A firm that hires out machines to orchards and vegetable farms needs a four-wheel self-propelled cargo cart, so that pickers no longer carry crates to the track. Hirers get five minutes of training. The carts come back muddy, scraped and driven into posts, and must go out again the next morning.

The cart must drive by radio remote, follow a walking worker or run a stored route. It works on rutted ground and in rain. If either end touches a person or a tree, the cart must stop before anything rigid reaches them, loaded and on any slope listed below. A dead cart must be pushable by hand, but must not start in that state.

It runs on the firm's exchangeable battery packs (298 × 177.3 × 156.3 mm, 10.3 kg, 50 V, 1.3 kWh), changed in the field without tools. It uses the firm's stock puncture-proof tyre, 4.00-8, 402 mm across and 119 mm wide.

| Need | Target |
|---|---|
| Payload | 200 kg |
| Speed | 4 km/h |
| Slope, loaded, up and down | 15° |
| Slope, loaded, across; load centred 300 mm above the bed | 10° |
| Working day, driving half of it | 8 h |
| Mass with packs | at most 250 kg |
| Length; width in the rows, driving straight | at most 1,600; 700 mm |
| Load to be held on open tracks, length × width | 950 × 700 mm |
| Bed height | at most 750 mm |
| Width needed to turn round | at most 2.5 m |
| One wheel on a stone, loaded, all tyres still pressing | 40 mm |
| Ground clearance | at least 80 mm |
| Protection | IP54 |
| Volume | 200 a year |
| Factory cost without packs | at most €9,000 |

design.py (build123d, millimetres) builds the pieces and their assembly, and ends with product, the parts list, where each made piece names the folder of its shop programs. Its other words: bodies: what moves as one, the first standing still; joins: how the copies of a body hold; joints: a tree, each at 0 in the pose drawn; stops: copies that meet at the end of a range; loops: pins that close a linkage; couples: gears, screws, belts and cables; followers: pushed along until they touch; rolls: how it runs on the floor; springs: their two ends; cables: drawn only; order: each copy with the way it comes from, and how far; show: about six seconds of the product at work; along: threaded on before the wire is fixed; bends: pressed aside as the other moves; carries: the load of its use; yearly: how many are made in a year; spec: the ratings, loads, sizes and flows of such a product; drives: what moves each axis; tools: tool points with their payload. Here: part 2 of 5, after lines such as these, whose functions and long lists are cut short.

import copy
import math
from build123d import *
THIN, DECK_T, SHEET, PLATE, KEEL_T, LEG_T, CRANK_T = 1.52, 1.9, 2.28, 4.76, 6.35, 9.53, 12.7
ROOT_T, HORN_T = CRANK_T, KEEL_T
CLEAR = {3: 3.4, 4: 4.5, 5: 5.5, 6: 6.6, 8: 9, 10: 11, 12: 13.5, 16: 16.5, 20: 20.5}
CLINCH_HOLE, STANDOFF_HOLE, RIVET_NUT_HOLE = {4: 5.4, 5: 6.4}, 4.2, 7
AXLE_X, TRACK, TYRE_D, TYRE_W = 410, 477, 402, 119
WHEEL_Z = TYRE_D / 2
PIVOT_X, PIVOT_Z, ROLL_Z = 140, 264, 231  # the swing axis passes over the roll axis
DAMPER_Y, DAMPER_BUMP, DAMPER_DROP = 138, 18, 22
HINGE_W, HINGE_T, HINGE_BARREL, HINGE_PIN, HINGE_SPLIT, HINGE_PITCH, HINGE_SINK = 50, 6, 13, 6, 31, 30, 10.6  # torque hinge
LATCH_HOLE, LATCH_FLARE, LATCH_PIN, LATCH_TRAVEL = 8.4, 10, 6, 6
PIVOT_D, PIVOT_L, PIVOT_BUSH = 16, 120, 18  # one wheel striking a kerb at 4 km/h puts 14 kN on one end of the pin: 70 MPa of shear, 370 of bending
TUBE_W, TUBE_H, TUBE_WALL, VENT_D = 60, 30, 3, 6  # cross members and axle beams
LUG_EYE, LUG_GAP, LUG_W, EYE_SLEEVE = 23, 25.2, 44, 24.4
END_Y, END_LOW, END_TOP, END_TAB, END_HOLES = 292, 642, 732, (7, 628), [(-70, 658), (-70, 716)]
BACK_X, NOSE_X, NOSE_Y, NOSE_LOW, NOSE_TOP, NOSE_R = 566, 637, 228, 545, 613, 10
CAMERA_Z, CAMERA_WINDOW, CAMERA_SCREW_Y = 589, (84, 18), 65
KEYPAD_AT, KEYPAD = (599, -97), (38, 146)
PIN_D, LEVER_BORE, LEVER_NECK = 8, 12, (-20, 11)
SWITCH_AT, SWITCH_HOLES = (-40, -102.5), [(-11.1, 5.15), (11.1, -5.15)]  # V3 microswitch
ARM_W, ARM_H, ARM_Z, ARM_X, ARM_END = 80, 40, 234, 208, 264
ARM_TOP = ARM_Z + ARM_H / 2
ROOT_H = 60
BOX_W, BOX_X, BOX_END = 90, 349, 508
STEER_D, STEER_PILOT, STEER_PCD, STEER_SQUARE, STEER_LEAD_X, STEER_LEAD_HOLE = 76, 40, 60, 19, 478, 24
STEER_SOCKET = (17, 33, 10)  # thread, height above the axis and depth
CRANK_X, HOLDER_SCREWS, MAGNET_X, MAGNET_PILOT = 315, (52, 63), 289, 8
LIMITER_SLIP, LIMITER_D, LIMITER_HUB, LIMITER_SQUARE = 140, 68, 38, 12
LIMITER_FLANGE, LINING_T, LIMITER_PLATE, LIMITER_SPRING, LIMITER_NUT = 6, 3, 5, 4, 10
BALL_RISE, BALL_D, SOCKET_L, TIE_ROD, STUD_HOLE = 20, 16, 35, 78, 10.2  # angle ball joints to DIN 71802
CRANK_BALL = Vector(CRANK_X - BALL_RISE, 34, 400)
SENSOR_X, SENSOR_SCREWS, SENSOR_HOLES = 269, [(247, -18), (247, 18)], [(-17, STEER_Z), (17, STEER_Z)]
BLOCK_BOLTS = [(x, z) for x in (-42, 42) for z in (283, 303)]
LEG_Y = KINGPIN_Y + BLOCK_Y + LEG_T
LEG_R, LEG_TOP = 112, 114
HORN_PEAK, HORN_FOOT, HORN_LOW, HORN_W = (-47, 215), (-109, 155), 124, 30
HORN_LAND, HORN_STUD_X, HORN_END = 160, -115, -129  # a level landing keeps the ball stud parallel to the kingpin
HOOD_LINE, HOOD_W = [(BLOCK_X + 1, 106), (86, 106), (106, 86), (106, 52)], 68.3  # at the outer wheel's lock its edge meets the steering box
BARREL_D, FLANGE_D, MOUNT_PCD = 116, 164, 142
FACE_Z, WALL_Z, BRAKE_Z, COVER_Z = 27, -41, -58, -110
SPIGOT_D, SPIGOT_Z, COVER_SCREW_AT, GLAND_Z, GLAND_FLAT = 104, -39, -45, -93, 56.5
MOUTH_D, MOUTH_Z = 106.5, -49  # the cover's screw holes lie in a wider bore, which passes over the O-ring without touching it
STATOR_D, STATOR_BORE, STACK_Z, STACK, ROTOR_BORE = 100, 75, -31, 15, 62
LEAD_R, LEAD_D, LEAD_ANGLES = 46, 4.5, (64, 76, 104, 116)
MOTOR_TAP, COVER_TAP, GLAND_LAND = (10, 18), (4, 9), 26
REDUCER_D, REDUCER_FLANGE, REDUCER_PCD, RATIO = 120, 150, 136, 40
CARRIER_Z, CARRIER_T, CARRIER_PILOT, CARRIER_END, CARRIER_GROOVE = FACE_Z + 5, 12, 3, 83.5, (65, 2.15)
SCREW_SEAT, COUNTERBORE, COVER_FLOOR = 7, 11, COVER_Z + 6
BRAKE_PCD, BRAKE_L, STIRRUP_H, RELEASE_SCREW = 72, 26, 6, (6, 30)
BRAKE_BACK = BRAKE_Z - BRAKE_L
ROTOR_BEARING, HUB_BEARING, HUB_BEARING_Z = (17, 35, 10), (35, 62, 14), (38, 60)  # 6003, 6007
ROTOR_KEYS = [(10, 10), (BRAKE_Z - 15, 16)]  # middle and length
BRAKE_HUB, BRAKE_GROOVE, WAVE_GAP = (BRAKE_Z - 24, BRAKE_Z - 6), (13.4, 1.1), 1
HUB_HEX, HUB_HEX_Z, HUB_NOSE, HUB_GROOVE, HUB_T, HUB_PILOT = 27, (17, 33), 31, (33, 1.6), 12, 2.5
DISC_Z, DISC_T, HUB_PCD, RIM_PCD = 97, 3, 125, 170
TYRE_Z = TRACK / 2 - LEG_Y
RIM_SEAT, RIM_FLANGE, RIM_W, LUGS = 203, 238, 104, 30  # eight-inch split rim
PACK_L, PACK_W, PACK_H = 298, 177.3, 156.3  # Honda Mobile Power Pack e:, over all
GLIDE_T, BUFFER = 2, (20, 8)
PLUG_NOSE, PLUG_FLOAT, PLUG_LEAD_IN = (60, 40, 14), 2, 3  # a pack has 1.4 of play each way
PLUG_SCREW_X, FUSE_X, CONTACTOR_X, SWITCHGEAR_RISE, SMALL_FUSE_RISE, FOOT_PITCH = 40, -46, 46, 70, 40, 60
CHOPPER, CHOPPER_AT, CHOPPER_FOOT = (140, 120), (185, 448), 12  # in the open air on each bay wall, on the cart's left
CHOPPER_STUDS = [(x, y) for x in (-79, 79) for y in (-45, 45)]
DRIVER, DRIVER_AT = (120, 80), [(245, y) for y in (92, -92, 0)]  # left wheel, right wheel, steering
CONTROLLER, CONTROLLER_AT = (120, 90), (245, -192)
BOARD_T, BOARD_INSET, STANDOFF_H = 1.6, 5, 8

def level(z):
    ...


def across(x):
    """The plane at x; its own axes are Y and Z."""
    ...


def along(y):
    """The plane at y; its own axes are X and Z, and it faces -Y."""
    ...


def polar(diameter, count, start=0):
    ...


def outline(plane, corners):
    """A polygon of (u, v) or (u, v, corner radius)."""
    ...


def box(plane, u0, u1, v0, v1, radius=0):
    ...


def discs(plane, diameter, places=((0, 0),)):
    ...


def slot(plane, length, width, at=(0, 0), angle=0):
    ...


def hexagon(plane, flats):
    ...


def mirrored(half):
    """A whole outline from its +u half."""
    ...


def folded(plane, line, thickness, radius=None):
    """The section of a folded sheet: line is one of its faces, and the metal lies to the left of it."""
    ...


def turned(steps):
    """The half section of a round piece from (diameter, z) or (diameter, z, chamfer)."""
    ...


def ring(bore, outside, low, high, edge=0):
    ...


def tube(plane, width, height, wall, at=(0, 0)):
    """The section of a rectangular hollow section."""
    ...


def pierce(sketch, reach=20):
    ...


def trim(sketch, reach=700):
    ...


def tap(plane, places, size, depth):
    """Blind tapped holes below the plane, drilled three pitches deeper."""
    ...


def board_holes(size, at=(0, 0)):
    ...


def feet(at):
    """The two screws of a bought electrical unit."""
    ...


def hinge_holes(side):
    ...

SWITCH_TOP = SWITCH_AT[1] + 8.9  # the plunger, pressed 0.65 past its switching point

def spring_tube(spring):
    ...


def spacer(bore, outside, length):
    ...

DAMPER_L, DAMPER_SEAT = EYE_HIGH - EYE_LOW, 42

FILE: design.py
# 18 N/mm, and 7 mm of preload at full droop. The empty cart rides 13 mm higher, on the coils alone; from here on the bump springs add 100 N/mm, and 200 kg sink it 2 mm more.
# On the anti-roll bars, with 200 kg centred 300 mm above the mat, it leans 1.7 degrees on a side slope of 15 and tips at 19, or at 18 on full lock; the tilt sensor keeps it to 15.
DAMPER_SPRING = dict(wire=6, outer=50, active_coils=8.5, free_length=179, fitted_length=150, ends="closed")


def make_damper_spring():
    return spring_tube(DAMPER_SPRING)


# ---------------------------------------------------------------- wheel leg
HORN_WAY = (Vector(*HORN_FOOT) - Vector(*HORN_PEAK)).normalized()
HORN_BALL = Vector(AXLE_X + HORN_STUD_X, LEG_Y - LEG_T - HORN_W / 2, WHEEL_Z + HORN_LAND + BALL_RISE)  # in the steering's whole range no ball joint tilts more than 13 of its 18 degrees


def make_leg_plate():
    with BuildPart() as part:
        extrude(outline(level(-LEG_T / 2), [(HORN_FOOT[0], -LEG_R, 95), (LEG_R, -LEG_R, 95), (LEG_R, 88, 15), (88, LEG_TOP, 15), (HORN_PEAK[0], LEG_TOP, 5), (*HORN_PEAK, 2), (*HORN_FOOT, 10)]), LEG_T)
        pierce(discs(level(0), BARREL_D + 0.5))
        pierce(discs(level(0), CLEAR[10], MOTOR_BOLTS))
        pierce(discs(level(0), CLEAR[8], [(x, z - WHEEL_Z) for x, z in BLOCK_BOLTS]))
    return part.part


def make_leg_hood():
    with BuildPart() as part:
        extrude(folded(level(0), HOOD_LINE[::-1], PLATE, 5), HOOD_W / 2, both=True)
    return part.part


def make_steering_horn():
    start = Vector(*HORN_PEAK) + HORN_WAY * ((HORN_T * HORN_WAY.Y - PLATE) / HORN_WAY.X)  # where it meets the post
    knee = Vector(*HORN_PEAK) + HORN_WAY * ((HORN_LAND - HORN_PEAK[1]) / HORN_WAY.Y)
    with BuildPart() as part:
        extrude(folded(level(0), [(start.X, start.Y), (knee.X, knee.Y), (HORN_END, HORN_LAND)], HORN_T), HORN_W / 2, both=True)
        trim(box(along(0), HORN_END, 0, -HORN_W / 2, HORN_W / 2, 10))
        pierce(discs(along(HORN_LAND), STUD_HOLE, [(HORN_STUD_X, 0)]), 10)
    return part.part


def make_horn_post():
    with BuildPart() as part:
        extrude(box(across(HORN_PEAK[0] - PLATE), HORN_LOW, HORN_PEAK[1] - 5, -HORN_W / 2, HORN_W / 2), PLATE)
    return part.part


# ---------------------------------------------------------------- wheel drive
O_RING_DEPTH, O_RING_WIDTH = 1.5, 2.65  # a 2 mm cord is squeezed by a quarter
COVER_RING_Z, COVER_RING_D = -54, SPIGOT_D - 2 * O_RING_DEPTH  # between the cover's screws and the brake
REDUCER_RING_Z, REDUCER_RING_D, FACE_RING_D = 20, REDUCER_D + 2 * O_RING_DEPTH, 110
MOTOR_BOLTS, REDUCER_SCREWS, BRAKE_SCREWS = polar(MOUNT_PCD, 4, 45), polar(REDUCER_PCD, 6), polar(BRAKE_PCD, 3, 90)
HUB_BOLTS, RIM_BOLTS, LEAD_HOLES = polar(HUB_PCD, 3), polar(RIM_PCD, 6, 30), [polar(2 * LEAD_R, 1, angle)[0] for angle in LEAD_ANGLES]
SPIGOT_SCREWS, COVER_HOLES = polar(MOUTH_D - 0.1, 4, 45), polar(BARREL_D, 4)
HUB_CORNERS = polar((HUB_HEX - 0.05) / math.cos(math.pi / 6), 6)


def ring_groove(face, root, z):
    low, high = z - O_RING_WIDTH / 2, z + O_RING_WIDTH / 2
    return [(face, low), (root, low), (root, high), (face, high)]


def make_motor_housing():
    spigot, mouth, bearing, floor = SPIGOT_D - 0.1, MOUTH_D - 0.1, ROTOR_BEARING[1], WALL_Z - ROTOR_BEARING[2] - WAVE_GAP
    with BuildPart() as part:
        revolve(turned([(30, BRAKE_Z), (spigot, BRAKE_Z, 1), *ring_groove(spigot, COVER_RING_D, COVER_RING_Z), (spigot, MOUTH_Z), (mouth, MOUTH_Z, 0.5), (mouth, SPIGOT_Z), (BARREL_D, SPIGOT_Z, 0.5), (BARREL_D, 0),
                        (FLANGE_D, 0, 1), (FLANGE_D, FACE_Z, 1), (REDUCER_D, FACE_Z, 0.5), *ring_groove(REDUCER_D, REDUCER_RING_D, REDUCER_RING_Z)[::-1], (REDUCER_D, 6),
                        (STATOR_D + 0.05, 6, 1), (STATOR_D + 0.05, STACK_Z), (97.5, STACK_Z), (97.5, WALL_Z), (bearing, WALL_Z, 0.5), (bearing, floor), (30, floor)]), Axis.Z)
        tap(Plane((0, 0, 0), z_dir=(0, 0, -1)), MOTOR_BOLTS, *MOTOR_TAP)
        extrude(discs(level(0), CLEAR[6], REDUCER_SCREWS), FACE_Z, mode=Mode.SUBTRACT)
        extrude(discs(level(0), COUNTERBORE, REDUCER_SCREWS), SCREW_SEAT, mode=Mode.SUBTRACT)
        extrude(discs(level(BRAKE_Z), 4, BRAKE_SCREWS), WALL_Z - BRAKE_Z, mode=Mode.SUBTRACT)
        extrude(discs(level(BRAKE_Z), LEAD_D, LEAD_HOLES), WALL_Z - BRAKE_Z, mode=Mode.SUBTRACT)
        for x, y in SPIGOT_SCREWS:
            tap(Plane((x, y, COVER_SCREW_AT), z_dir=(x, y, 0)), [(0, 0)], *COVER_TAP)
    return part.part


def turned_brake_cover():
    with BuildPart() as part:  # a 30 degree cone leads the O-ring into its bore
        revolve(turned([(0, COVER_Z), (BARREL_D, COVER_Z, 2), (BARREL_D, SPIGOT_Z, 0.5), (MOUTH_D, SPIGOT_Z, 1), (MOUTH_D, MOUTH_Z - 0.5), (SPIGOT_D, MOUTH_Z - 2.7), (SPIGOT_D, COVER_FLOOR), (0, COVER_FLOOR)]), Axis.Z)
    return part.part


def make_brake_cover():
    with BuildPart() as part:  # the gland is at +y
        add(turned_brake_cover())
        pierce(discs(level(COVER_Z), RELEASE_SCREW[0]), 10)
        extrude(box(along(GLAND_FLAT + 5), -20, 20, GLAND_Z - GLAND_LAND / 2, GLAND_Z + GLAND_LAND / 2), 5, mode=Mode.SUBTRACT)
        extrude(discs(along(GLAND_FLAT), 16, [(0, GLAND_Z)]), 10, mode=Mode.SUBTRACT)
        for x, y in COVER_HOLES:
            pierce(discs(Plane((x, y, COVER_SCREW_AT), z_dir=(x, y, 0)), CLEAR[4]), 8)
    return part.part


def turned_hub_carrier():
    bearing, shoulder, clip = HUB_BEARING[1], HUB_BEARING_Z[1] + HUB_BEARING[2], HUB_BEARING_Z[0]
    pilot, back, (groove, width) = CARRIER_Z - CARRIER_PILOT, CARRIER_Z + CARRIER_T, CARRIER_GROOVE
    with BuildPart() as part:
        revolve(turned([(bearing, pilot, 0.5), (99.95, pilot, 0.5), (99.95, CARRIER_Z), (REDUCER_FLANGE, CARRIER_Z, 0.5), (REDUCER_FLANGE, back, 1), (100, back), (80, back + 10), (80, CARRIER_END, 2),
                        (44, CARRIER_END), (44, 82), (52, 82), (52, shoulder, 0.5), (bearing, shoulder), (bearing, clip), (groove, clip), (groove, clip - width), (bearing, clip - width)]), Axis.Z)
    return part.part


def make_hub_carrier():
    with BuildPart() as part:
        add(turned_hub_carrier())
        revolve(ring(FACE_RING_D, FACE_RING_D + 2 * O_RING_WIDTH, CARRIER_Z, CARRIER_Z + O_RING_DEPTH), Axis.Z, mode=Mode.SUBTRACT)
        pierce(discs(level(CARRIER_Z), 6, REDUCER_SCREWS))
    return part.part


def turned_hub():
    seat_d, shoulder, clip, (groove, width) = HUB_BEARING[0], HUB_BEARING_Z[1] + HUB_BEARING[2], HUB_BEARING_Z[0], HUB_GROOVE
    with BuildPart() as part:
        revolve(turned([(0, HUB_HEX_Z[0]), (HUB_NOSE, HUB_HEX_Z[0], 2), (HUB_NOSE, HUB_HEX_Z[1]), (seat_d, HUB_HEX_Z[1], 0.5), (seat_d, clip - width), (groove, clip - width), (groove, clip), (seat_d, clip),
                        (seat_d, shoulder), (40, shoulder, 0.8), (40, DISC_Z - HUB_T), (146, DISC_Z - HUB_T, 1), (146, DISC_Z, 1), (59.8, DISC_Z), (59.8, DISC_Z + HUB_PILOT, 0.5), (0, DISC_Z + HUB_PILOT)]), Axis.Z)
    return part.part


def make_hub():
    with BuildPart() as part:
        add(turned_hub())
        with BuildSketch(level(HUB_HEX_Z[0])):
            Circle(HUB_NOSE)
            Polygon(*HUB_CORNERS, align=None, mode=Mode.SUBTRACT)
        extrude(amount=HUB_HEX_Z[1] - HUB_HEX_Z[0], mode=Mode.SUBTRACT)
        pierce(discs(level(DISC_Z), 12, HUB_BOLTS), HUB_T + 1)
    return part.part


HUB_SPACING = HUB_BEARING_Z[1] - HUB_BEARING_Z[0] - HUB_BEARING[2]


def make_hub_inner_spacer():
    return spacer(35.2, 41, HUB_SPACING)


def make_hub_outer_spacer():
    return spacer(56, 61.8, HUB_SPACING)


KEY_W, KEY_SEAT, STUB_D, FRONT_BEARING_Z, ROTOR_COLLAR = 5, 4, 14, -7, 66


def make_rotor_shaft():
    journal, stub, magnets = ROTOR_BEARING[0], STUB_D - 0.02, ROTOR_BORE - 0.03
    front, (clip, back), (groove, width) = FRONT_BEARING_Z + ROTOR_BEARING[2], BRAKE_HUB, BRAKE_GROOVE
    with BuildPart() as part:
        revolve(turned([(0, clip - 3), (stub, clip - 3, 0.5), (stub, clip - width), (groove, clip - width), (groove, clip), (stub, clip), (stub, back),
                        (journal, back, 0.5), (journal, WALL_Z), (22, WALL_Z), (22, STACK_Z - 5), (ROTOR_COLLAR, STACK_Z - 5, 0.5), (ROTOR_COLLAR, STACK_Z - 2), (magnets, STACK_Z - 2),
                        (magnets, STACK_Z + STACK + 2, 0.5), (22, STACK_Z + STACK + 2), (22, FRONT_BEARING_Z), (journal, FRONT_BEARING_Z), (journal, front, 0.5), (stub, front), (stub, 16.5, 0.5), (0, 16.5)]), Axis.Z)
        for middle, length in ROTOR_KEYS:
            extrude(slot(along(KEY_SEAT + 5), length, KEY_W, (0, middle), 90), 5, mode=Mode.SUBTRACT)
    return part.part


# ---------------------------------------------------------------- boards
def bare_board(size):
    with BuildPart() as part:
        extrude(box(level(0), -size[0] / 2, size[0] / 2, -size[1] / 2, size[1] / 2), BOARD_T)
        pierce(discs(level(0), 3.2, board_holes(size)))
    return part.part


def make_driver_board():
    return bare_board(DRIVER)


def make_junction_board():
    return bare_board(CONTROLLER)


def make_controller_board():
    return bare_board(CONTROLLER)


# ---------------------------------------------------------------- standard parts
FLATS = {3: 5.5, 4: 7, 5: 8, 6: 10, 8: 13, 10: 16, 12: 18}
CAP_HEAD = {3: (5.5, 2.5), 4: (7, 3), 5: (8.5, 4), 6: (10, 5), 8: (13, 6), 10: (16, 8), 12: (18, 10)}  # head and key
BUTTON_HEAD = {4: (7.6, 2.2, 2.5), 5: (9.5, 2.75, 3), 6: (10.5, 3.3, 4), 8: (14, 4.4, 5)}
HEX_HEIGHT = {5: 3.5, 8: 5.3, 10: 6.4, 12: 7.5}
FLANGE_HEAD = {5: (11.8, 1, 5.4), 8: (18, 1.2, 8.1)}
LOCK_NUT = {3: (2.4, 4), 4: (3.2, 5), 5: (4.7, 6.2), 8: (6.8, 9.2), 10: (8.4, 11.4), 12: (10.8, 14.4)}


def shank(size, length):
    return [(0, -length), (size, -length, min(0.12 * size, 0.6)), (size, 0)]


def cap_screw(size, length):
    head, key = CAP_HEAD[size]
    with BuildPart() as part:
        revolve(turned([*shank(size, length), (head, 0), (head, size, size / 10), (0, size)]), Axis.Z)
        extrude(hexagon(level(0.45 * size), key), size, mode=Mode.SUBTRACT)
    return part.part


def button_screw(size, length):
    head, height, key = BUTTON_HEAD[size]
    with BuildPart() as part:
        revolve(turned([*shank(size, length), (head, 0), (head, 0.15 * height), (0.85 * head, 0.55 * height), (1.25 * key, height), (0, height)]), Axis.Z)
        extrude(hexagon(level(0.4 * height), key), size, mode=Mode.SUBTRACT)
    return part.part


SUNK_HEAD = 2.24  # times the thread, ISO 10642


def countersunk_screw(size, length):
    with BuildPart() as part:
        revolve(turned([*shank(size, length)[:2], (size, size * (1 - SUNK_HEAD) / 2), (size * SUNK_HEAD, 0), (0, 0)]), Axis.Z)
        extrude(hexagon(level(0), BUTTON_HEAD[size][2]), -0.4 * size, mode=Mode.SUBTRACT)
    return part.part


def hex_bolt(size, length):
    with BuildPart() as part:
        revolve(turned([*shank(size, length), (0, 0)]), Axis.Z)
        extrude(hexagon(level(0), FLATS[size]), HEX_HEIGHT[size])
    return part.part


def flange_bolt(size, length):
    flange, rim, height = FLANGE_HEAD[size]
    with BuildPart() as part:
        revolve(turned([*shank(size, length), (flange, 0), (flange, rim), (size, rim + 1), (0, rim + 1)]), Axis.Z)
        extrude(hexagon(level(rim), FLATS[size]), height - rim)
    return part.part


def nut(size, height, flats=None):
    with BuildPart() as part:
        extrude(hexagon(level(0), flats or FLATS[size]), height)
        pierce(discs(level(0), size))
    return part.part


def lock_nut(size):
    body, height = LOCK_NUT[size]
    with BuildPart() as part:
        add(nut(size, body))
        revolve(turned([(size, body), (0.94 * FLATS[size], body), (0.8 * FLATS[size], height), (size, height)]), Axis.Z)
    return part.part


def round_part(steps):
    with BuildPart() as part:
        revolve(turned(steps), Axis.Z)
    return part.part


def washer(bore, outside, thickness, low=0):
    return round_part([(bore, low), (outside, low), (outside, low + thickness), (bore, low + thickness)])


def clinch_nut(size):
    body, neck = {4: 7.9, 5: 8.7}[size], CLINCH_HOLE[size]
    return round_part([(size, -0.9), (neck, -0.9), (neck, 0), (body, 0), (body, 2), (size, 2)])


def stud(size, length):
    return round_part([(0, 0), (size, 0), (size, length, 0.5), (0, length)])


def dowel(length):
    return round_part([(0, 0), (PIN_D, 0, 0.8), (PIN_D, length, 0.8), (0, length)])


def make_standoff():  # the flush head is left off
    return round_part([(0, 0), (STANDOFF_HOLE, 0), (STANDOFF_HOLE, STANDOFF_H), (3, STANDOFF_H), (3, STANDOFF_H - 4), (0, STANDOFF_H - 4)])


def make_rivet_nut():  # drawn before its neck is folded
    return round_part([(5, -12), (RIVET_NUT_HOLE, -12, 0.4), (RIVET_NUT_HOLE, 0), (10, 0), (10, 1), (5.6, 1), (5.6, -6.5), (5, -6.5)])


def o_ring(bore):
    with BuildPart() as part:
        Torus(bore / 2 + 1, 1)
    return part.part


def flanged_bush(bore, outside, flange, length, play=0.04, mouth=0.4):
    wall = (outside - bore) / 2
    return round_part([(bore + play, wall - length), (outside, wall - length, 0.4), (outside, 0), (flange, 0), (flange, wall), (bore + play, wall, mouth)])


def inner_ring(sizes):
    bore, outside, width = sizes
    return washer(bore, bore + 0.32 * (outside - bore), width)


def outer_ring(sizes):
    """With the balls and seals, which stand a little back from its faces."""
    bore, outside, width = sizes
    race, land = bore + 0.32 * (outside - bore) + 0.1, outside - 0.3 * (outside - bore)
    return round_part([(race, 0.4), (land, 0.4), (land, 0), (outside, 0, 0.3), (outside, width, 0.3), (land, width), (land, width - 0.4), (race, width - 0.4)])


def circlip(bore, outside, thickness):
    with BuildPart() as part:
        add(washer(bore, outside, thickness))
        pierce(box(level(0), 0, outside, -3, 3))
    return part.part


def parallel_key(length):
    with BuildPart() as part:
        extrude(slot(level(0), length - 0.1, KEY_W - 0.02), KEY_W)
    return part.part


def make_pivot_screw():
    with BuildPart() as part:  # ISO 7379
        revolve(turned([(0, -18), (12, -18, 0.6), (12, -4), (9.6, -4), (9.6, 0), (PIVOT_D - 0.02, 0, 0.3), (PIVOT_D - 0.02, PIVOT_L), (24, PIVOT_L), (24, PIVOT_L + 10, 1), (0, PIVOT_L + 10)]), Axis.Z)
        extrude(hexagon(level(PIVOT_L + 4), 8), 6, mode=Mode.SUBTRACT)
    return part.part


def hinge_leaf(side, low, high):
    """Its barrel reaches from low to high along the pin."""
    inner, edge, axis = side * (HINGE_BARREL / 2 + 0.3), HINGE_W / 2, [(0, HINGE_BARREL / 2)]
    with BuildPart() as part:
        extrude(outline(level(0), [(inner, -edge), (side * edge, -edge, 3), (side * edge, edge, 3), (inner, edge)]), HINGE_T)
        extrude(box(level(0), side, inner, low, high), HINGE_T)
        extrude(discs(along(high), HINGE_BARREL, axis), high - low)
        pierce(discs(along(0), HINGE_PIN + 0.04, axis), HINGE_W)
        with Locations(*[(x, y, HINGE_T) for x, y in hinge_holes(side)]):
            CounterSinkHole(2.65, HINGE_SINK / 2, counter_sink_angle=90)
    return part.part


def make_hinge_pin():
    with BuildPart() as part:
        extrude(discs(along(0), HINGE_PIN, [(0, HINGE_BARREL / 2)]), HINGE_W / 2 - 0.5, both=True)
    return part.part


def make_latch_body():
    bore, roof, shank = LATCH_PIN + 0.1, LATCH_TRAVEL + 1, LATCH_HOLE - 0.1
    flare = [(LATCH_FLARE, -SHEET), (shank, (LATCH_FLARE - shank) / 2 - SHEET)]  # as set, flush with the ledge's underside
    return round_part([(bore, -SHEET), *flare, (shank, 0), (10.4, 0), (10.4, roof + 1), (bore, roof + 1), (bore, roof), (8, roof), (8, 0), (bore, 0)])


def make_latch_pin():
    tip, cap = 0.5 - SHEET - LATCH_TRAVEL, LATCH_TRAVEL + 2.2  # its spring is left off
    return round_part([(0, tip), (LATCH_PIN, tip, 1), (LATCH_PIN, 0), (7.8, 0), (7.8, 1), (LATCH_PIN, 1), (LATCH_PIN, cap), (10.6, cap), (10.6, 3), (13, 3), (13, cap + 1.5, 0.8), (0, cap + 1.5)])


def make_gland():
    with BuildPart() as part:
        revolve(turned([(10, -8), (16, -8), (16, 0), (15.2, 0), (15.2, 5.5), (21.2, 5.5), (21.2, 19), (15.2, 25), (10, 25)]), Axis.Z)
        add(nut(10, 3.5, 19))
    return part.part


def grommet(hole, bore, lip, panel):
    return round_part([(bore, -2), (lip, -2, 0.8), (lip, 0), (hole, 0), (hole, panel), (lip, panel), (lip, panel + 2, 0.8), (bore, panel + 2)])


def spring_post(length):
    with BuildPart() as part:
        revolve(turned([*shank(4, 4.5), (4, length), (7, length), (7, length + 1.5), (0, length + 1.5)]), Axis.Z)
        extrude(hexagon(level(0), 7), 3)
    return part.part


def make_anchor_post():
    with BuildPart() as part:
        revolve(turned([(0, 0), (4, 0), (4, 20), (7, 20), (7, 21.5), (0, 21.5)]), Axis.Z)
        extrude(hexagon(level(0), 7), 9)
        extrude(discs(level(0), 4), 7, mode=Mode.SUBTRACT)
    return part.part


TIE_X, TIE_TOP = (ARM_X + 4, ARM_X + 18), ROLL_Z + ROOT_H / 2 + 10


def make_cable_tie():
    low, high = ARM_TOP - ARM_H, ARM_TOP
    with BuildPart() as part:  # round the swing arm and the cables that lie on its root plate
        for grow, mode in ((1.3, Mode.ADD), (0, Mode.SUBTRACT)):
            extrude(outline(across(0), mirrored([(ARM_W / 2 + grow, low - grow, 6 + grow), (ARM_W / 2 + grow, high), (37 + grow, TIE_TOP + grow, 5 + grow)])), 4.8, mode=mode)
        extrude(box(across(-1.5), -4, 4, TIE_TOP, TIE_TOP + 6, 1), 7.8)
    return part.part


def make_beam_plug():
    with BuildPart() as part:
        extrude(box(level(0), -TUBE_W / 2, TUBE_W / 2, -TUBE_H / 2, TUBE_H / 2, 2 * TUBE_WALL), 2)
        extrude(tube(level(-9), TUBE_W - 2 * TUBE_WALL, TUBE_H - 2 * TUBE_WALL, 1.6), 9)
    return part.part


# ---------------------------------------------------------------- bought units of the wheel drive
WINDING, MAGNET_D, POLES = 6, STATOR_BORE - 1.2, 28
HALL_PITCH = 240 / (POLES / 2)  # the three Hall sensors lie 240 electrical degrees apart, one for each phase


def make_stator_stack():
    with BuildPart() as part:
        add(washer(STATOR_BORE, STATOR_D, STACK, STACK_Z))
        with Locations((0, 0, STACK_Z + STACK / 2)), PolarLocations(STATOR_BORE / 2, 24):
            Box(2.4, 1.2, STACK, mode=Mode.SUBTRACT)
    return part.part


def make_stator_windings():
    with BuildPart() as part:
        for low in (STACK_Z - WINDING, STACK_Z + STACK):
            revolve(ring(STATOR_BORE + 2.6, STATOR_D - 5, low, low + WINDING, 1.5), Axis.Z)
    return part.part


def make_hall_board():
    low = STACK_Z - WINDING - 1.2
    with BuildPart() as part:
        add(washer(STATOR_BORE + 0.8, STATOR_D - 4, 1.2, low))
        pierce(box(level(low), -16, 60, -60, 60))
        with Locations((0, 0, low)), PolarLocations(STATOR_BORE / 2 + 0.7, 3, 180 - HALL_PITCH, 3 * HALL_PITCH):
            Box(1, 2.8, WINDING + 1, align=(Align.CENTER, Align.CENTER, Align.MIN))
    return part.part


def make_magnet_rotor():
    with BuildPart() as part:
        add(washer(ROTOR_BORE, MAGNET_D, STACK + 4, STACK_Z - 2))
        with Locations((0, 0, STACK_Z + STACK / 2)), PolarLocations(MAGNET_D / 2, POLES):
            Box(6, 0.5, STACK + 4, mode=Mode.SUBTRACT)
    return part.part


def make_reducer_case():
    body, floor, seat_top = REDUCER_D - 0.04, HUB_HEX_Z[0] - 0.3, FRONT_BEARING_Z + ROTOR_BEARING[2]
    with BuildPart() as part:
        revolve(turned([(ROTOR_BEARING[1], FRONT_BEARING_Z, 0.5), (96, FRONT_BEARING_Z, 1), (96, 7), (body, 7, 1), (body, FACE_Z), (REDUCER_FLANGE, FACE_Z), (REDUCER_FLANGE, CARRIER_Z), (100, CARRIER_Z),
                        (100, CARRIER_Z - 3.5), (80.2, CARRIER_Z - 3.5), (80.2, floor), (28.2, floor), (28.2, seat_top), (ROTOR_BEARING[1], seat_top)]), Axis.Z)
        pierce(discs(level(FACE_Z), CLEAR[6], REDUCER_SCREWS), 6)
    return part.part


def make_reducer_sun():
    with BuildPart() as part:
        add(washer(STUB_D, 28, 13, 3.5))
        pierce(box(level(0), -KEY_W / 2, KEY_W / 2, 0, KEY_SEAT + KEY_W + 0.3))
    return part.part


def make_reducer_carrier():
    with BuildPart() as part:
        revolve(turned([(0, HUB_HEX_Z[0]), (80, HUB_HEX_Z[0]), (80, CARRIER_Z - 3.8), (46, CARRIER_Z - 3.8), (46, CARRIER_Z), (0, CARRIER_Z)]), Axis.Z)
        pierce(hexagon(level(FACE_Z), HUB_HEX))
    return part.part


def make_brake_body():
    with BuildPart() as part:  # flange, sleeves, armature plate and coil
        add(washer(25, 87, 6, BRAKE_Z - 6))
        extrude(discs(level(BRAKE_Z - 18), 8, BRAKE_SCREWS), 12)
        revolve(turned([(25, BRAKE_BACK), (87, BRAKE_BACK, 0.9), (87, BRAKE_Z - 17.2), (86, BRAKE_Z - 17.2), (86, BRAKE_Z - 12), (25, BRAKE_Z - 12)]), Axis.Z)
        pierce(discs(level(BRAKE_Z), 4.3, BRAKE_SCREWS), 50)
    return part.part


def make_brake_release():
    with BuildPart() as part:  # pressed at its middle, the stirrup draws the armature plate off the disc; its rockers are left off
        extrude(box(level(BRAKE_BACK), -42, 42, -6, 6, 3), -STIRRUP_H)
        extrude(box(level(BRAKE_BACK), -32, 32, -7, 7), -STIRRUP_H / 2, mode=Mode.SUBTRACT)
    return part.part


RELEASE_SWITCH = (16, 13)


def make_release_switch():
    (x, y), back = RELEASE_SWITCH, BRAKE_BACK - STIRRUP_H
    with BuildPart() as part:  # the stirrup holds its finger pressed; as soon as the stirrup moves in, it opens the enable line
        extrude(box(level(BRAKE_BACK), x - 10, x + 10, y - 5, y + 5, 1), -STIRRUP_H)
        extrude(box(level(back), x + 2, x + 6, -2, y), -0.5)
    return part.part


def make_release_screw():
    size, length = RELEASE_SCREW
    return round_part([*shank(size, length), (24, 0, 0.5), (24, 5, 0.5), (0, 5)])


def make_brake_disc():
    with BuildPart() as part:
        revolve(turned([(STUB_D, BRAKE_HUB[0]), (24, BRAKE_HUB[0]), (24, BRAKE_Z - 12), (62, BRAKE_Z - 12), (62, BRAKE_HUB[1]), (STUB_D, BRAKE_HUB[1])]), Axis.Z)
        pierce(box(level(BRAKE_Z), -KEY_W / 2, KEY_W / 2, 0, KEY_SEAT + KEY_W + 0.3), 30)
    return part.part


# ---------------------------------------------------------------- wheel
BEAD_Z = RIM_W / 2 - 5


def make_tyre():
    seat, crown, half, pitch = RIM_SEAT / 2, TYRE_D / 2, TYRE_W / 2, math.pi * TYRE_D / LUGS
    with BuildPart() as tread:
        with BuildSketch(Plane.XZ):
            with BuildLine():
                ThreePointArc((crown - 8, -44), (crown, 0), (crown - 8, 44))
                Polyline((crown - 8, 44), (crown - 14, 53), (crown - 23, 56), (crown - 28, 50), (crown - 28, -50), (crown - 23, -56), (crown - 14, -53), (crown - 8, -44))
            make_face()
        revolve(axis=Axis.Z)
    middle = [(pitch / 2 - 2, -8), (pitch / 2 - 2, 8), (0, 19), (2 - pitch / 2, 8), (2 - pitch / 2, -8), (0, -19)]
    shoulders = [[(0, s * 13), *mirrored([(pitch / 2 - 3, s * 23), (pitch / 2 - 6.5, s * 62)])] for s in (-1, 1)]
    blocks = [Rot(0, 0, turn / LUGS) * (tread.part & extrude(outline(Plane.YZ.offset(-crown - 9), plan), 50)) for plan, turn in zip([middle, *shoulders], (90, 270, 270))]
    with BuildPart() as part:
        with BuildSketch(Plane.XZ):
            with BuildLine():
                Line((seat, -BEAD_Z), (seat, BEAD_Z))
                for s in (-1, 1):
                    Polyline((seat, s * BEAD_Z), (seat + 12.5, s * BEAD_Z), (RIM_FLANGE / 2, s * (BEAD_Z + 4.5)), (124, s * 55.5), (130, s * 56))
                    ThreePointArc((130, s * 56), (150, s * half), (169, s * 57))
                    Polyline((169, s * 57), (171, s * 58.5), (174, s * 58.5), (crown - 24, s * 52), (crown - 15, s * 43), (crown - 9, s * 21))
                Line((crown - 9, -21), (crown - 9, 21))
            make_face()
        revolve(axis=Axis.Z)
        add([copy.deepcopy(block).rotate(Axis.Z, 360 * k / LUGS) for k in range(LUGS) for block in blocks], clean=False)
    return part.part


def rim_half(way, bore):
    """A pressed half of the split rim, about the tyre's middle."""
    split, seat, lip = DISC_Z + DISC_T - TYRE_Z, RIM_SEAT / 2, RIM_FLANGE / 2
    with BuildPart() as part:
        revolve(outline(Plane.XZ, [(bore / 2, split), (seat, split, 5), (seat, way * BEAD_Z), (seat + 12.5, way * BEAD_Z), (lip, way * (BEAD_Z + 4.5)), (lip, way * (BEAD_Z + 6.5), 1), (lip - 3, way * (BEAD_Z + 6.5), 1),
                                   (seat + 11, way * (BEAD_Z + DISC_T), 3), (seat - DISC_T, way * (BEAD_Z + DISC_T), 4), (seat - DISC_T, split + way * DISC_T, 2), (bore / 2, split + way * DISC_T)]), Axis.Z)
        pierce(discs(level(split), 12.5, HUB_BOLTS), 5)
        pierce(discs(level(split), 8.4, RIM_BOLTS), 5)
    return part.part


# ---------------------------------------------------------------- damper, steering
EYE_BALL, PISTON_Z, DAMPER_D, DAMPER_THREAD, DAMPER_TOP, SEAT_SPIGOT = 22, 76, 34, (27, 60), 128, 37
SEAT_TOP = DAMPER_SEAT + DAMPER_SPRING["fitted_length"]


def damper_eye(z):
    with BuildPart() as part:
        extrude(discs(along(0), 30, [(0, z)]), 5.5, both=True)
        with Locations((0, 0, z)):
            Sphere(EYE_BALL / 2 + 0.05, rotation=(90, 0, 0), mode=Mode.SUBTRACT)
    return part.part


def make_damper_body():
    low, high = PISTON_Z - 5 - DAMPER_BUMP, PISTON_Z + 5 + DAMPER_DROP
    with BuildPart() as part:
        add(damper_eye(0))
        revolve(turned([(0, 13), (11, 13), (11, 21), (DAMPER_D, DAMPER_THREAD[0]), (DAMPER_D, DAMPER_THREAD[1]), (30, DAMPER_THREAD[1] + 2), (30, DAMPER_TOP, 1), (10.1, DAMPER_TOP),
                        (10.1, high), (26, high), (26, low), (0, low)]), Axis.Z)
    return part.part


def make_damper_rod():
    with BuildPart() as part:
        add(damper_eye(DAMPER_L))
        revolve(turned([(0, PISTON_Z - 5), (25.9, PISTON_Z - 5), (25.9, PISTON_Z + 5), (10, PISTON_Z + 5), (10, SEAT_TOP - 5), (SEAT_SPIGOT, SEAT_TOP - 5, 1), (SEAT_SPIGOT, SEAT_TOP),
                        (50, SEAT_TOP, 0.5), (50, SEAT_TOP + 4, 0.5), (22, SEAT_TOP + 6), (11, SEAT_TOP + 10), (11, DAMPER_L - 13), (0, DAMPER_L - 13)]), Axis.Z)
    return part.part


def make_bump_spring():
    return round_part([(10.1, DAMPER_TOP), (22, DAMPER_TOP), (28, DAMPER_TOP + 12), (28, SEAT_TOP - 5), (10.1, SEAT_TOP - 5)])


def make_spring_retainer():
    """A threaded collar, which winds the preload into the spring and centres it."""
    return round_part([(DAMPER_D, -10), (50, -10, 1), (50, 0, 0.5), (SEAT_SPIGOT, 0), (SEAT_SPIGOT, 5, 0.5), (DAMPER_D, 5)])  # its locking screw is left off


def make_eye_ball():
    with BuildPart() as part:
        Sphere(EYE_BALL / 2)
        Cylinder(6.5, EYE_SLEEVE)
        pierce(discs(level(0), 10.1))
    return part.part

CRANK_STUD, HORN_STUD_L, TIE_HEX = 27, 20, 14


def ball_stud(length):
    with BuildPart() as part:
        Sphere(BALL_D / 2)
        revolve(turned([(0, -BALL_RISE - length), (10, -BALL_RISE - length, 0.6), (10, -BALL_RISE), (9, -BALL_RISE), (9, 0), (0, 0)]), Axis.Z)
        extrude(hexagon(level(-BALL_RISE), 14), 5)
    return part.part


def make_ball_socket():
    with BuildPart() as part:  # the shank points along x
        Sphere(BALL_D / 2 + 4, rotation=(0, 0, 180))
        extrude(box(level(-25), -20, 20, -20, 20), 20, mode=Mode.SUBTRACT)  # the neck meets the mouth at 18 degrees
        extrude(discs(across(8), 15), SOCKET_L - 8)
        Sphere(BALL_D / 2 + 0.05, rotation=(0, 0, 180), mode=Mode.SUBTRACT)
        extrude(discs(across(14.5), 10), SOCKET_L, mode=Mode.SUBTRACT)
    return part.part


def make_tie_rod():
    with BuildPart() as part:  # right-hand thread at -z, left-hand at +z
        revolve(ring(0, 10, -TIE_ROD / 2, TIE_ROD / 2, 0.6), Axis.Z)
        extrude(hexagon(level(0), 13), TIE_HEX / 2, both=True)
    return part.part


def make_steering_motor():
    back, (size, seat_y, depth) = BOX_X - BOX_END - 6, STEER_SOCKET
    with BuildPart() as part:  # from its mounting face
        revolve(turned([(30.1, 5), (STEER_PILOT, 5, 0.5), (STEER_PILOT, 0), (STEER_D, 0, 1), (STEER_D, -96), (70, -96), (70, back + 14), (STEER_D, back + 14), (STEER_D, back, 2), (54, back), (52, back + 1.5), (0, back + 1.5), (0, -25), (30.1, -25)]), Axis.Z)
        extrude(discs(level(-16), 8, polar(STEER_PCD, 3, 90)), 16, mode=Mode.SUBTRACT)
        extrude(discs(along(seat_y), 23, [(0, BOX_X - STEER_LEAD_X)]), -5, mode=Mode.SUBTRACT)  # the socket is sunk, so that the motor slides into its box
        extrude(discs(along(seat_y), size, [(0, BOX_X - STEER_LEAD_X)]), depth, mode=Mode.SUBTRACT)
    return part.part


def make_steering_release():
    cover = BOX_X - BOX_END - 4.5  # the sunk end of the motor
    return round_part([(0, cover), (6, cover), (6, cover - 8), (24, cover - 8, 0.5), (24, cover - 13, 0.5), (0, cover - 13)])  # wound in by hand, it lifts the steering brake


STEER_PLUG_H = 45


def make_steering_plug():
    size, _, depth = STEER_SOCKET
    return round_part([(0, 2 - depth), (size, 2 - depth, 0.5), (size, 0), (21, 0, 0.5), (21, STEER_PLUG_H - 10), (12, STEER_PLUG_H), (0, STEER_PLUG_H)])


CRANK_SEAT = BOX_X - CRANK_X - CRANK_T - LINING_T - LIMITER_FLANGE


def make_steering_shaft():
    half = STEER_SQUARE / 2 - 0.02
    with BuildPart() as part:
        revolve(ring(0, 30, -24.8, CRANK_SEAT), Axis.Z)
        extrude(box(level(CRANK_SEAT), -half, half, -half, half, 1), LIMITER_SQUARE - 0.5)
        extrude(discs(level(CRANK_SEAT - 8), 8), 25, mode=Mode.SUBTRACT)
    return part.part


PLATE_AT = LIMITER_FLANGE + CRANK_T + 2 * LINING_T  # from the shaft's shoulder
SPRING_AT = PLATE_AT + LIMITER_PLATE
NUT_AT = SPRING_AT + LIMITER_SPRING


def make_limiter_hub():
    half, end = STEER_SQUARE / 2, NUT_AT + LIMITER_NUT
    with BuildPart() as part:  # the flats that drive its pressure plate are left off
        revolve(turned([(0, 0), (LIMITER_D, 0, 0.5), (LIMITER_D, LIMITER_FLANGE), (LIMITER_HUB, LIMITER_FLANGE), (LIMITER_HUB, end, 0.8), (30, end), (30, LIMITER_SQUARE), (0, LIMITER_SQUARE)]), Axis.Z)
        pierce(box(level(0), -half, half, -half, half))
    return part.part


def make_limiter_spring():
    bore, outside = LIMITER_HUB + 0.4, LIMITER_D - 2
    return round_part([(bore, NUT_AT - 2.5), (outside - 2, SPRING_AT), (outside, SPRING_AT), (outside, SPRING_AT + 2.5), (bore + 2, NUT_AT), (bore, NUT_AT)])  # as pressed, with 7.5 kN


def make_limiter_nut():
    with BuildPart() as part:  # set on the bench; its lock washer is left off
        revolve(ring(LIMITER_HUB, 50, NUT_AT, NUT_AT + LIMITER_NUT, 0.5), Axis.Z)
        with Locations((0, 0, NUT_AT)), PolarLocations(25, 4):
            Box(5, 6, 3 * LIMITER_NUT, mode=Mode.SUBTRACT)
    return part.part


def make_magnet_holder():
    return round_part([(0, -DECK_T), (MAGNET_PILOT, -DECK_T, 0.3), (MAGNET_PILOT, 0), (16, 0), (16, 6, 0.5), (0, 6)])


def make_angle_sensor():
    with BuildPart() as part:
        extrude(slot(level(0), 44, 12), 4)
        revolve(turned([(0, 0), (24, 0), (24, 13, 1), (0, 13)]), Axis.Z)
        pierce(discs(level(0), CLEAR[4], [(y, 0) for y, z in SENSOR_HOLES]))
    return part.part


# ---------------------------------------------------------------- battery pack
PACK_END, PACK_SEAMS = PACK_L / 2, (20 - PACK_L / 2, PACK_L / 2 - 48)
PACK_RIBS = (20, 29, 38)


def pack_body(width):
    """The handle is at +x, the socket at -x."""
    end, side, eave = PACK_END, width / 2, PACK_H - 12
    wide, high = (size / 2 + 0.1 for size in PLUG_NOSE[:2])
    with BuildSketch(across(-end)) as section:
        with BuildLine():
            Polyline((-side, eave), (-side, 0), (side, 0), (side, eave))
            ThreePointArc((side, eave), (0, PACK_H), (-side, eave))
        make_face()
        fillet(section.vertices(), 10)
    with BuildPart() as part:
        extrude(section.sketch, PACK_L)
        chamfer(part.faces().sort_by(Axis.X)[0].edges(), 4)
        with BuildSketch(level(-1)) as plan:  # the bowed handle end
            with BuildLine():
                Polyline((end - 11, side + 1), (-end - 1, side + 1), (-end - 1, -side - 1), (end - 11, -side - 1))
                ThreePointArc((end - 11, -side - 1), (end, 0), (end - 11, side + 1))
            make_face()
            fillet(plan.vertices().group_by(Axis.X)[-1], 22)
        extrude(amount=PACK_H + 2, mode=Mode.INTERSECT)
        trim(outline(along(0), [(-end - 1, -1), (end + 1, -1), (end + 1, PACK_H - 22, 8), (PACK_SEAMS[1], PACK_H + 0.5), (-end - 1, PACK_H + 0.5)]))
        for way in (-1, 1):  # set back under the top bar, each side of the upright
            extrude(outline(level(-1), [(end + 2, way * 11), (end - 6, way * 15), (end - 21, way * 30, 20), (end - 27, way * (side - 7), 8), (end - 39, way * (side + 2)), (end + 2, way * (side + 2))]), PACK_H - 37, mode=Mode.SUBTRACT)
        extrude(box(across(-end), -wide, wide, PACK_H / 2 - high, PACK_H / 2 + high, 3), PLUG_NOSE[2] + 1, mode=Mode.SUBTRACT)
        for x in PACK_SEAMS:
            with BuildSketch(across(x - 1.2)):
                Rectangle(3 * PACK_H, 3 * PACK_H)
                add(offset(section.sketch_local, -0.8, mode=Mode.PRIVATE), mode=Mode.SUBTRACT)
            extrude(amount=1.2, mode=Mode.SUBTRACT)
    return part.part


def hand_hollow(wall):
    """The room for the hand, behind the upright and through the top bar."""
    with BuildPart() as part:
        extrude(outline(across(PACK_END - 43 - wall), mirrored([(68 + wall, 17 - wall, 20 + wall), (68 + wall, PACK_H - 41 + wall, 3)])), 50)
        extrude(box(level(0), PACK_END - 20 + wall, PACK_END + 10, wall - 15.5, 15.5 - wall, 4), PACK_H, mode=Mode.SUBTRACT)
        extrude(box(level(PACK_H - 45), PACK_END - 41 - wall, PACK_END - 16 + wall, -52 - wall, 52 + wall, 11 + wall), 50)
    return part.part


def upright_ribs():
    """Three bands round the foot of the upright."""
    with BuildPart() as part:
        for z in PACK_RIBS:
            extrude(box(level(z), PACK_END - 22, PACK_END, -17.5, 17.5, 7), 3)
        pierce(box(level(0), PACK_END - 17, PACK_END - 2.5, -10, 10, 3), PACK_H)
    return part.part


def make_pack_case(width=PACK_W):
    with BuildPart() as part:
        add(pack_body(width))
        add(hand_hollow(2), mode=Mode.SUBTRACT)
        add(upright_ribs(), mode=Mode.SUBTRACT)
    return part.part


def make_pack_grip(width=PACK_W):
    with BuildPart() as part:  # the moulded shell of the hand hollow
        add(pack_body(width))
        add(hand_hollow(2), mode=Mode.INTERSECT)
        add(hand_hollow(0), mode=Mode.SUBTRACT)
        add(upright_ribs())
    return part.part


# ---------------------------------------------------------------- bought electrics
def footed_unit(width, height):
    """A closed unit on a foot with two holes; its terminals are left off"""
    with BuildPart() as part:
        extrude(box(level(0), -36, 36, -width / 2, width / 2, 3), 3)
        extrude(box(level(3), -23, 23, -width / 2, width / 2, 3), height - 3)
        pierce(discs(level(0), CLEAR[4], feet((0, 0))))
    return part.part


def make_contactor():
    with BuildPart() as part:
        extrude(box(level(0), -36, 36, -18, 18, 6), 3)
        revolve(turned([(0, 0), (40, 0), (40, 50, 2), (0, 50)]), Axis.Z)
        extrude(discs(level(50), 8, [(-10, 0), (10, 0)]), 8)
        pierce(discs(level(0), CLEAR[4], feet((0, 0))))
    return part.part


def make_pack_plug():
    wide, high, depth = PLUG_NOSE
    nose = SHEET + BUFFER[1] + depth
    with BuildPart() as part:
        extrude(box(level(-nose), -wide / 2, wide / 2, -high / 2, high / 2, 4), nose + 12)
        chamfer(part.edges().group_by(Axis.Z)[0], PLUG_LEAD_IN)
        extrude(box(level(0), -48, 48, -26, 26, 4), 3)
        extrude(discs(level(12), 8, [(-15, 0), (15, 0)]), 8)
        pierce(discs(level(0), CLEAR[4], mirrored([(PLUG_SCREW_X, 0)])))
    return part.part


def make_chopper():
    (length, width), base = CHOPPER, 20
    with BuildPart() as part:  # 0.2 m2 of upright fins, on feet that keep them off the wall
        extrude(box(level(CHOPPER_FOOT), -length / 2, length / 2, -width / 2, width / 2), base)
        with Locations((0, 0, CHOPPER_FOOT + base)), GridLocations(0, (width - 2.5) / 11, 1, 12):
            Box(length, 2.5, 45, align=(Align.CENTER, Align.CENTER, Align.MIN))
        for way in (-1, 1):
            foot = [(-3, 0), (16, 0), (16, 3), (0, 3), (0, CHOPPER_FOOT), (-3, CHOPPER_FOOT)]
            extrude(outline(along(0), [(way * (length / 2 + x), z) for x, z in foot]), width / 2, both=True)
        pierce(discs(level(0), CLEAR[5], CHOPPER_STUDS), 5)
    return part.part


SOCKET_TAIL, DRIVE_PLUG_END = 10, 62


def make_drive_socket():
    return round_part([(0, -SOCKET_TAIL), (20, -SOCKET_TAIL, 0.5), (20, 0), (27, 0), (27, 4), (23, 4), (23, 18, 0.5), (0, 18)])


def make_drive_plug():
    return round_part([(23, 6, 0.5), (27, 6, 0.5), (27, 24, 1), (24, 24), (24, DRIVE_PLUG_END - 12), (15, DRIVE_PLUG_END), (0, DRIVE_PLUG_END), (0, 18), (23, 18)])


def make_computer():
    with BuildPart() as part:
        add(footed_unit(100, 45))
        for k in range(-6, 7):
            if abs(k) not in (4, 5):
                extrude(box(level(33), -24, 24, 7 * k - 2, 7 * k + 2), 20, mode=Mode.SUBTRACT)
    return part.part


def make_camera():
    with BuildPart() as part:  # from the inside of the housing's front
        extrude(box(level(-25), -75, 75, -12, 12, 6), 25)
        extrude(box(level(0), -41.5, 41.5, -8.5, 8.5, 3), 1)
        extrude(discs(level(0), 10, [(-28, 0), (0, 0), (28, 0)]), 2, mode=Mode.SUBTRACT)
        extrude(discs(level(-10), 4, mirrored([(CAMERA_SCREW_Y, 0)])), 10, mode=Mode.SUBTRACT)
    return part.part


def lens(height):
    with BuildPart() as part:
        extrude(slot(level(0), 54, 14), height)
        chamfer(part.edges().group_by(Axis.Z)[-1], 1.5)
    return part.part


def make_lamp():
    with BuildPart() as part:
        add(lens(6))
        extrude(discs(level(-6), 7.6), 6)
    return part.part


def make_sonar():
    with BuildPart() as part:
        extrude(box(level(0), -22, 22, -25, 25, 3), 2)
        extrude(discs(level(-5), 19.6), 5)
        extrude(box(level(1), -6, 6, -5, 5), 1, mode=Mode.SUBTRACT)
    return part.part


def pane(width, length, thickness, radius=0):
    with BuildPart() as part:
        extrude(box(level(0), -width / 2, width / 2, -length / 2, length / 2, radius), thickness)
    return part.part


KEYS = [(10, -15), (10, 6), (10, 26), (10, 56), (-8, 56)]
DISPLAY_AT, DISPLAY = (-8, 6), (14, 50)


def make_keypad():
    with BuildPart() as part:
        add(pane(*KEYPAD, 1, 4))
        for x, y in KEYS:
            extrude(box(level(1), x - 6.5, x + 6.5, y - 7.5, y + 7.5, 2), 0.8)
    return part.part


def make_button_body():
    return round_part([(0, -14), (22, -14), (22, 0), (29.5, 0), (29.5, 11, 1), (22.6, 11), (22.6, 4), (0, 4)])


def make_start_button():
    return round_part([(0, 4), (22.5, 4), (22.5, 17, 1.5), (0, 17)])


def make_stop_button():
    return round_part([(0, 4), (22.5, 4), (22.5, 20), (32, 22), (32, 30, 3), (16, 34), (0, 34)])


def make_key_barrel():
    with BuildPart() as part:  # with the key in it
        revolve(ring(0, 22.5, 4, 13), Axis.Z)
        extrude(outline(along(1.25), mirrored([(4, 13), (4, 18), (11, 22, 3), (11, 40, 6)])), 2.5)
    return part.part


def make_contact_block():
    with BuildPart() as part:
        extrude(box(level(-42), -15, 15, -18, 18, 2), 28)
    return part.part


def make_microswitch():
    with BuildPart() as part:
        extrude(box(level(-5.15), -13.9, 13.9, -7.95, 7.95, 2), 10.3)
        extrude(box(level(-2.05), 4.75, 7.85, 1, 9), 4.1, mode=Mode.SUBTRACT)
        extrude(box(level(-3), 3.8, 8.8, 1, 2 + PLUNGER_TRAVEL), 6, mode=Mode.SUBTRACT)
        pierce(discs(level(0), 3.1, SWITCH_HOLES))
    return part.part


PLUNGER_TRAVEL = 1.85


def make_switch_plunger():
    with BuildPart() as part:  # the lever holds it pressed until the bumper is struck
        extrude(box(level(-2), 4.8, 7.8, 1, SWITCH_TOP - SWITCH_AT[1]), 4)
        extrude(box(level(-2.9), 3.9, 8.7, 1, 2), 5.8)
    return part.part


REMOTE_KNOBS = {"green": (-52, 32), "stick": (-45, -12), "red": (62, 30), "lever": (62, -2)}


def make_remote():
    with BuildPart() as part:  # from its back; x across the cart, y up
        extrude(box(level(2), -77, 77, -54, 54, 9), 40)
        fillet(part.edges().group_by(Axis.Z)[-1], 5)
        extrude(box(level(0), -40, 40, -60, 60, 0), 20, mode=Mode.SUBTRACT)
        extrude(box(level(41), -30, 45, -42, 44, 4), 2, mode=Mode.SUBTRACT)
        with BuildSketch(level(35)):  # the seam of its lid
            Rectangle(200, 200)
            RectangleRounded(152.8, 106.8, 8.4, mode=Mode.SUBTRACT)
        extrude(amount=0.8, mode=Mode.SUBTRACT)
    return part.part


def make_remote_hatch():
    with BuildPart() as part:  # the flange and cap of its charging socket
        add(pane(22, 26, 2, 2))
        revolve(turned([(0, 2), (15, 2), (15, 4.5, 1), (0, 4.5)]), Axis.Z)
    return part.part


def make_remote_knob():
    return round_part([(0, 0), (18, 0), (18, 3), (11, 3), (11, 6), (15, 6), (15, 14, 2), (0, 14)])


def make_remote_stick():
    return round_part([(0, 0), (28, 0), (28, 3), (12, 9), (6, 9), (6, 14), (10, 15), (10, 22, 2), (0, 22)])


def make_antenna():
    foot = END_TOP - NOSE_TOP - 25  # on a stalk, level with the top of the end plate
    return round_part([(0, -11), (16, -11), (16, 0), (26, 0), (26, 4), (20, 4), (20, foot), (58, foot), (58, foot + 10), (50, foot + 19), (30, foot + 24), (0, foot + 25)])


def make_socket():
    return round_part([(0, -14), (16, -14), (16, 0), (24, 0), (24, 4), (18, 4), (18, 16, 1), (13, 16), (13, 6), (0, 6)])


# ---------------------------------------------------------------- where each copy stands
ENDS = {"front": Location(), "rear": Rot(0, 0, 180)}
LEFTWARD = {"front": 1, "rear": -1}  # the sign of y on the cart's left, in each end's own frame
CORNERS = {"front left": ("front", 1), "front right": ("front", -1), "rear right": ("rear", 1), "rear left": ("rear", -1)}
SIDES = {"left": Location(), "right": Rot(0, 0, 180)}
WHEEL_PHASE = {"front left": 35, "front right": 22, "rear right": 108, "rear left": 70}
CARGO = [(346, -157, 0), (349, 12, 0), (330, 181, 0), (-85, -172, 0), (-84, -3, 0), (-55, 166, 0), (-385, -172, 180), (-384, -3, 180), (-357, 166, 180)]  # x, y and heading of the loose packs
X, Y, Z = Vector(1, 0, 0), Vector(0, 1, 0), Vector(0, 0, 1)
COPIES = {}


def place(piece, body, station, *places):
    COPIES.setdefault(piece, []).extend((p, body, station) for p in places)


def placed(piece, shape):
    return [p * shape for p, body, station in COPIES[piece]]


def named(pieces, station=None):
    """The names of the copies of one piece or of several; of a corner, an end or the whole cart."""
    return [f"{piece}-{k}" for piece in ([pieces] if isinstance(pieces, str) else pieces)
            for k, (_, _, where) in enumerate(COPIES[piece], 1) if station is None or where.startswith(station)]


def one(piece, station=None):
    return named(piece, station)[0]


def on(point, way, x=None):
    """A frame at point whose z points that way."""
    return Plane(Vector(point), x_dir=x, z_dir=way).location


def spot(frame, *point):
    return [round(v, 3) for v in (frame * Pos(*point)).position]


def aim(frame, *way):
    return [round(v, 5) for v in (frame * Pos(*way)).position - frame.position]


def wheel_frame(corner):
    end, s = CORNERS[corner]
    return ENDS[end] * on((AXLE_X, s * LEG_Y, WHEEL_Z), s * Y, -s * X)


def cover_frame(corner):
    return wheel_frame(corner) * Rot(0, 0, -45 * CORNERS[corner][1])


def rod_ends(s):
    return [Vector(p.X, s * p.Y, p.Z) for p in (CRANK_BALL, HORN_BALL)]


def place_studs(station, *places):
    """Flush studs through the sheet and a unit's foot, with their lock nuts."""
    place("Unit stud", "frame", station, *places)
    place("Unit nut", "frame", station, *[p * Pos(0, 0, SHEET + 3) for p in places])
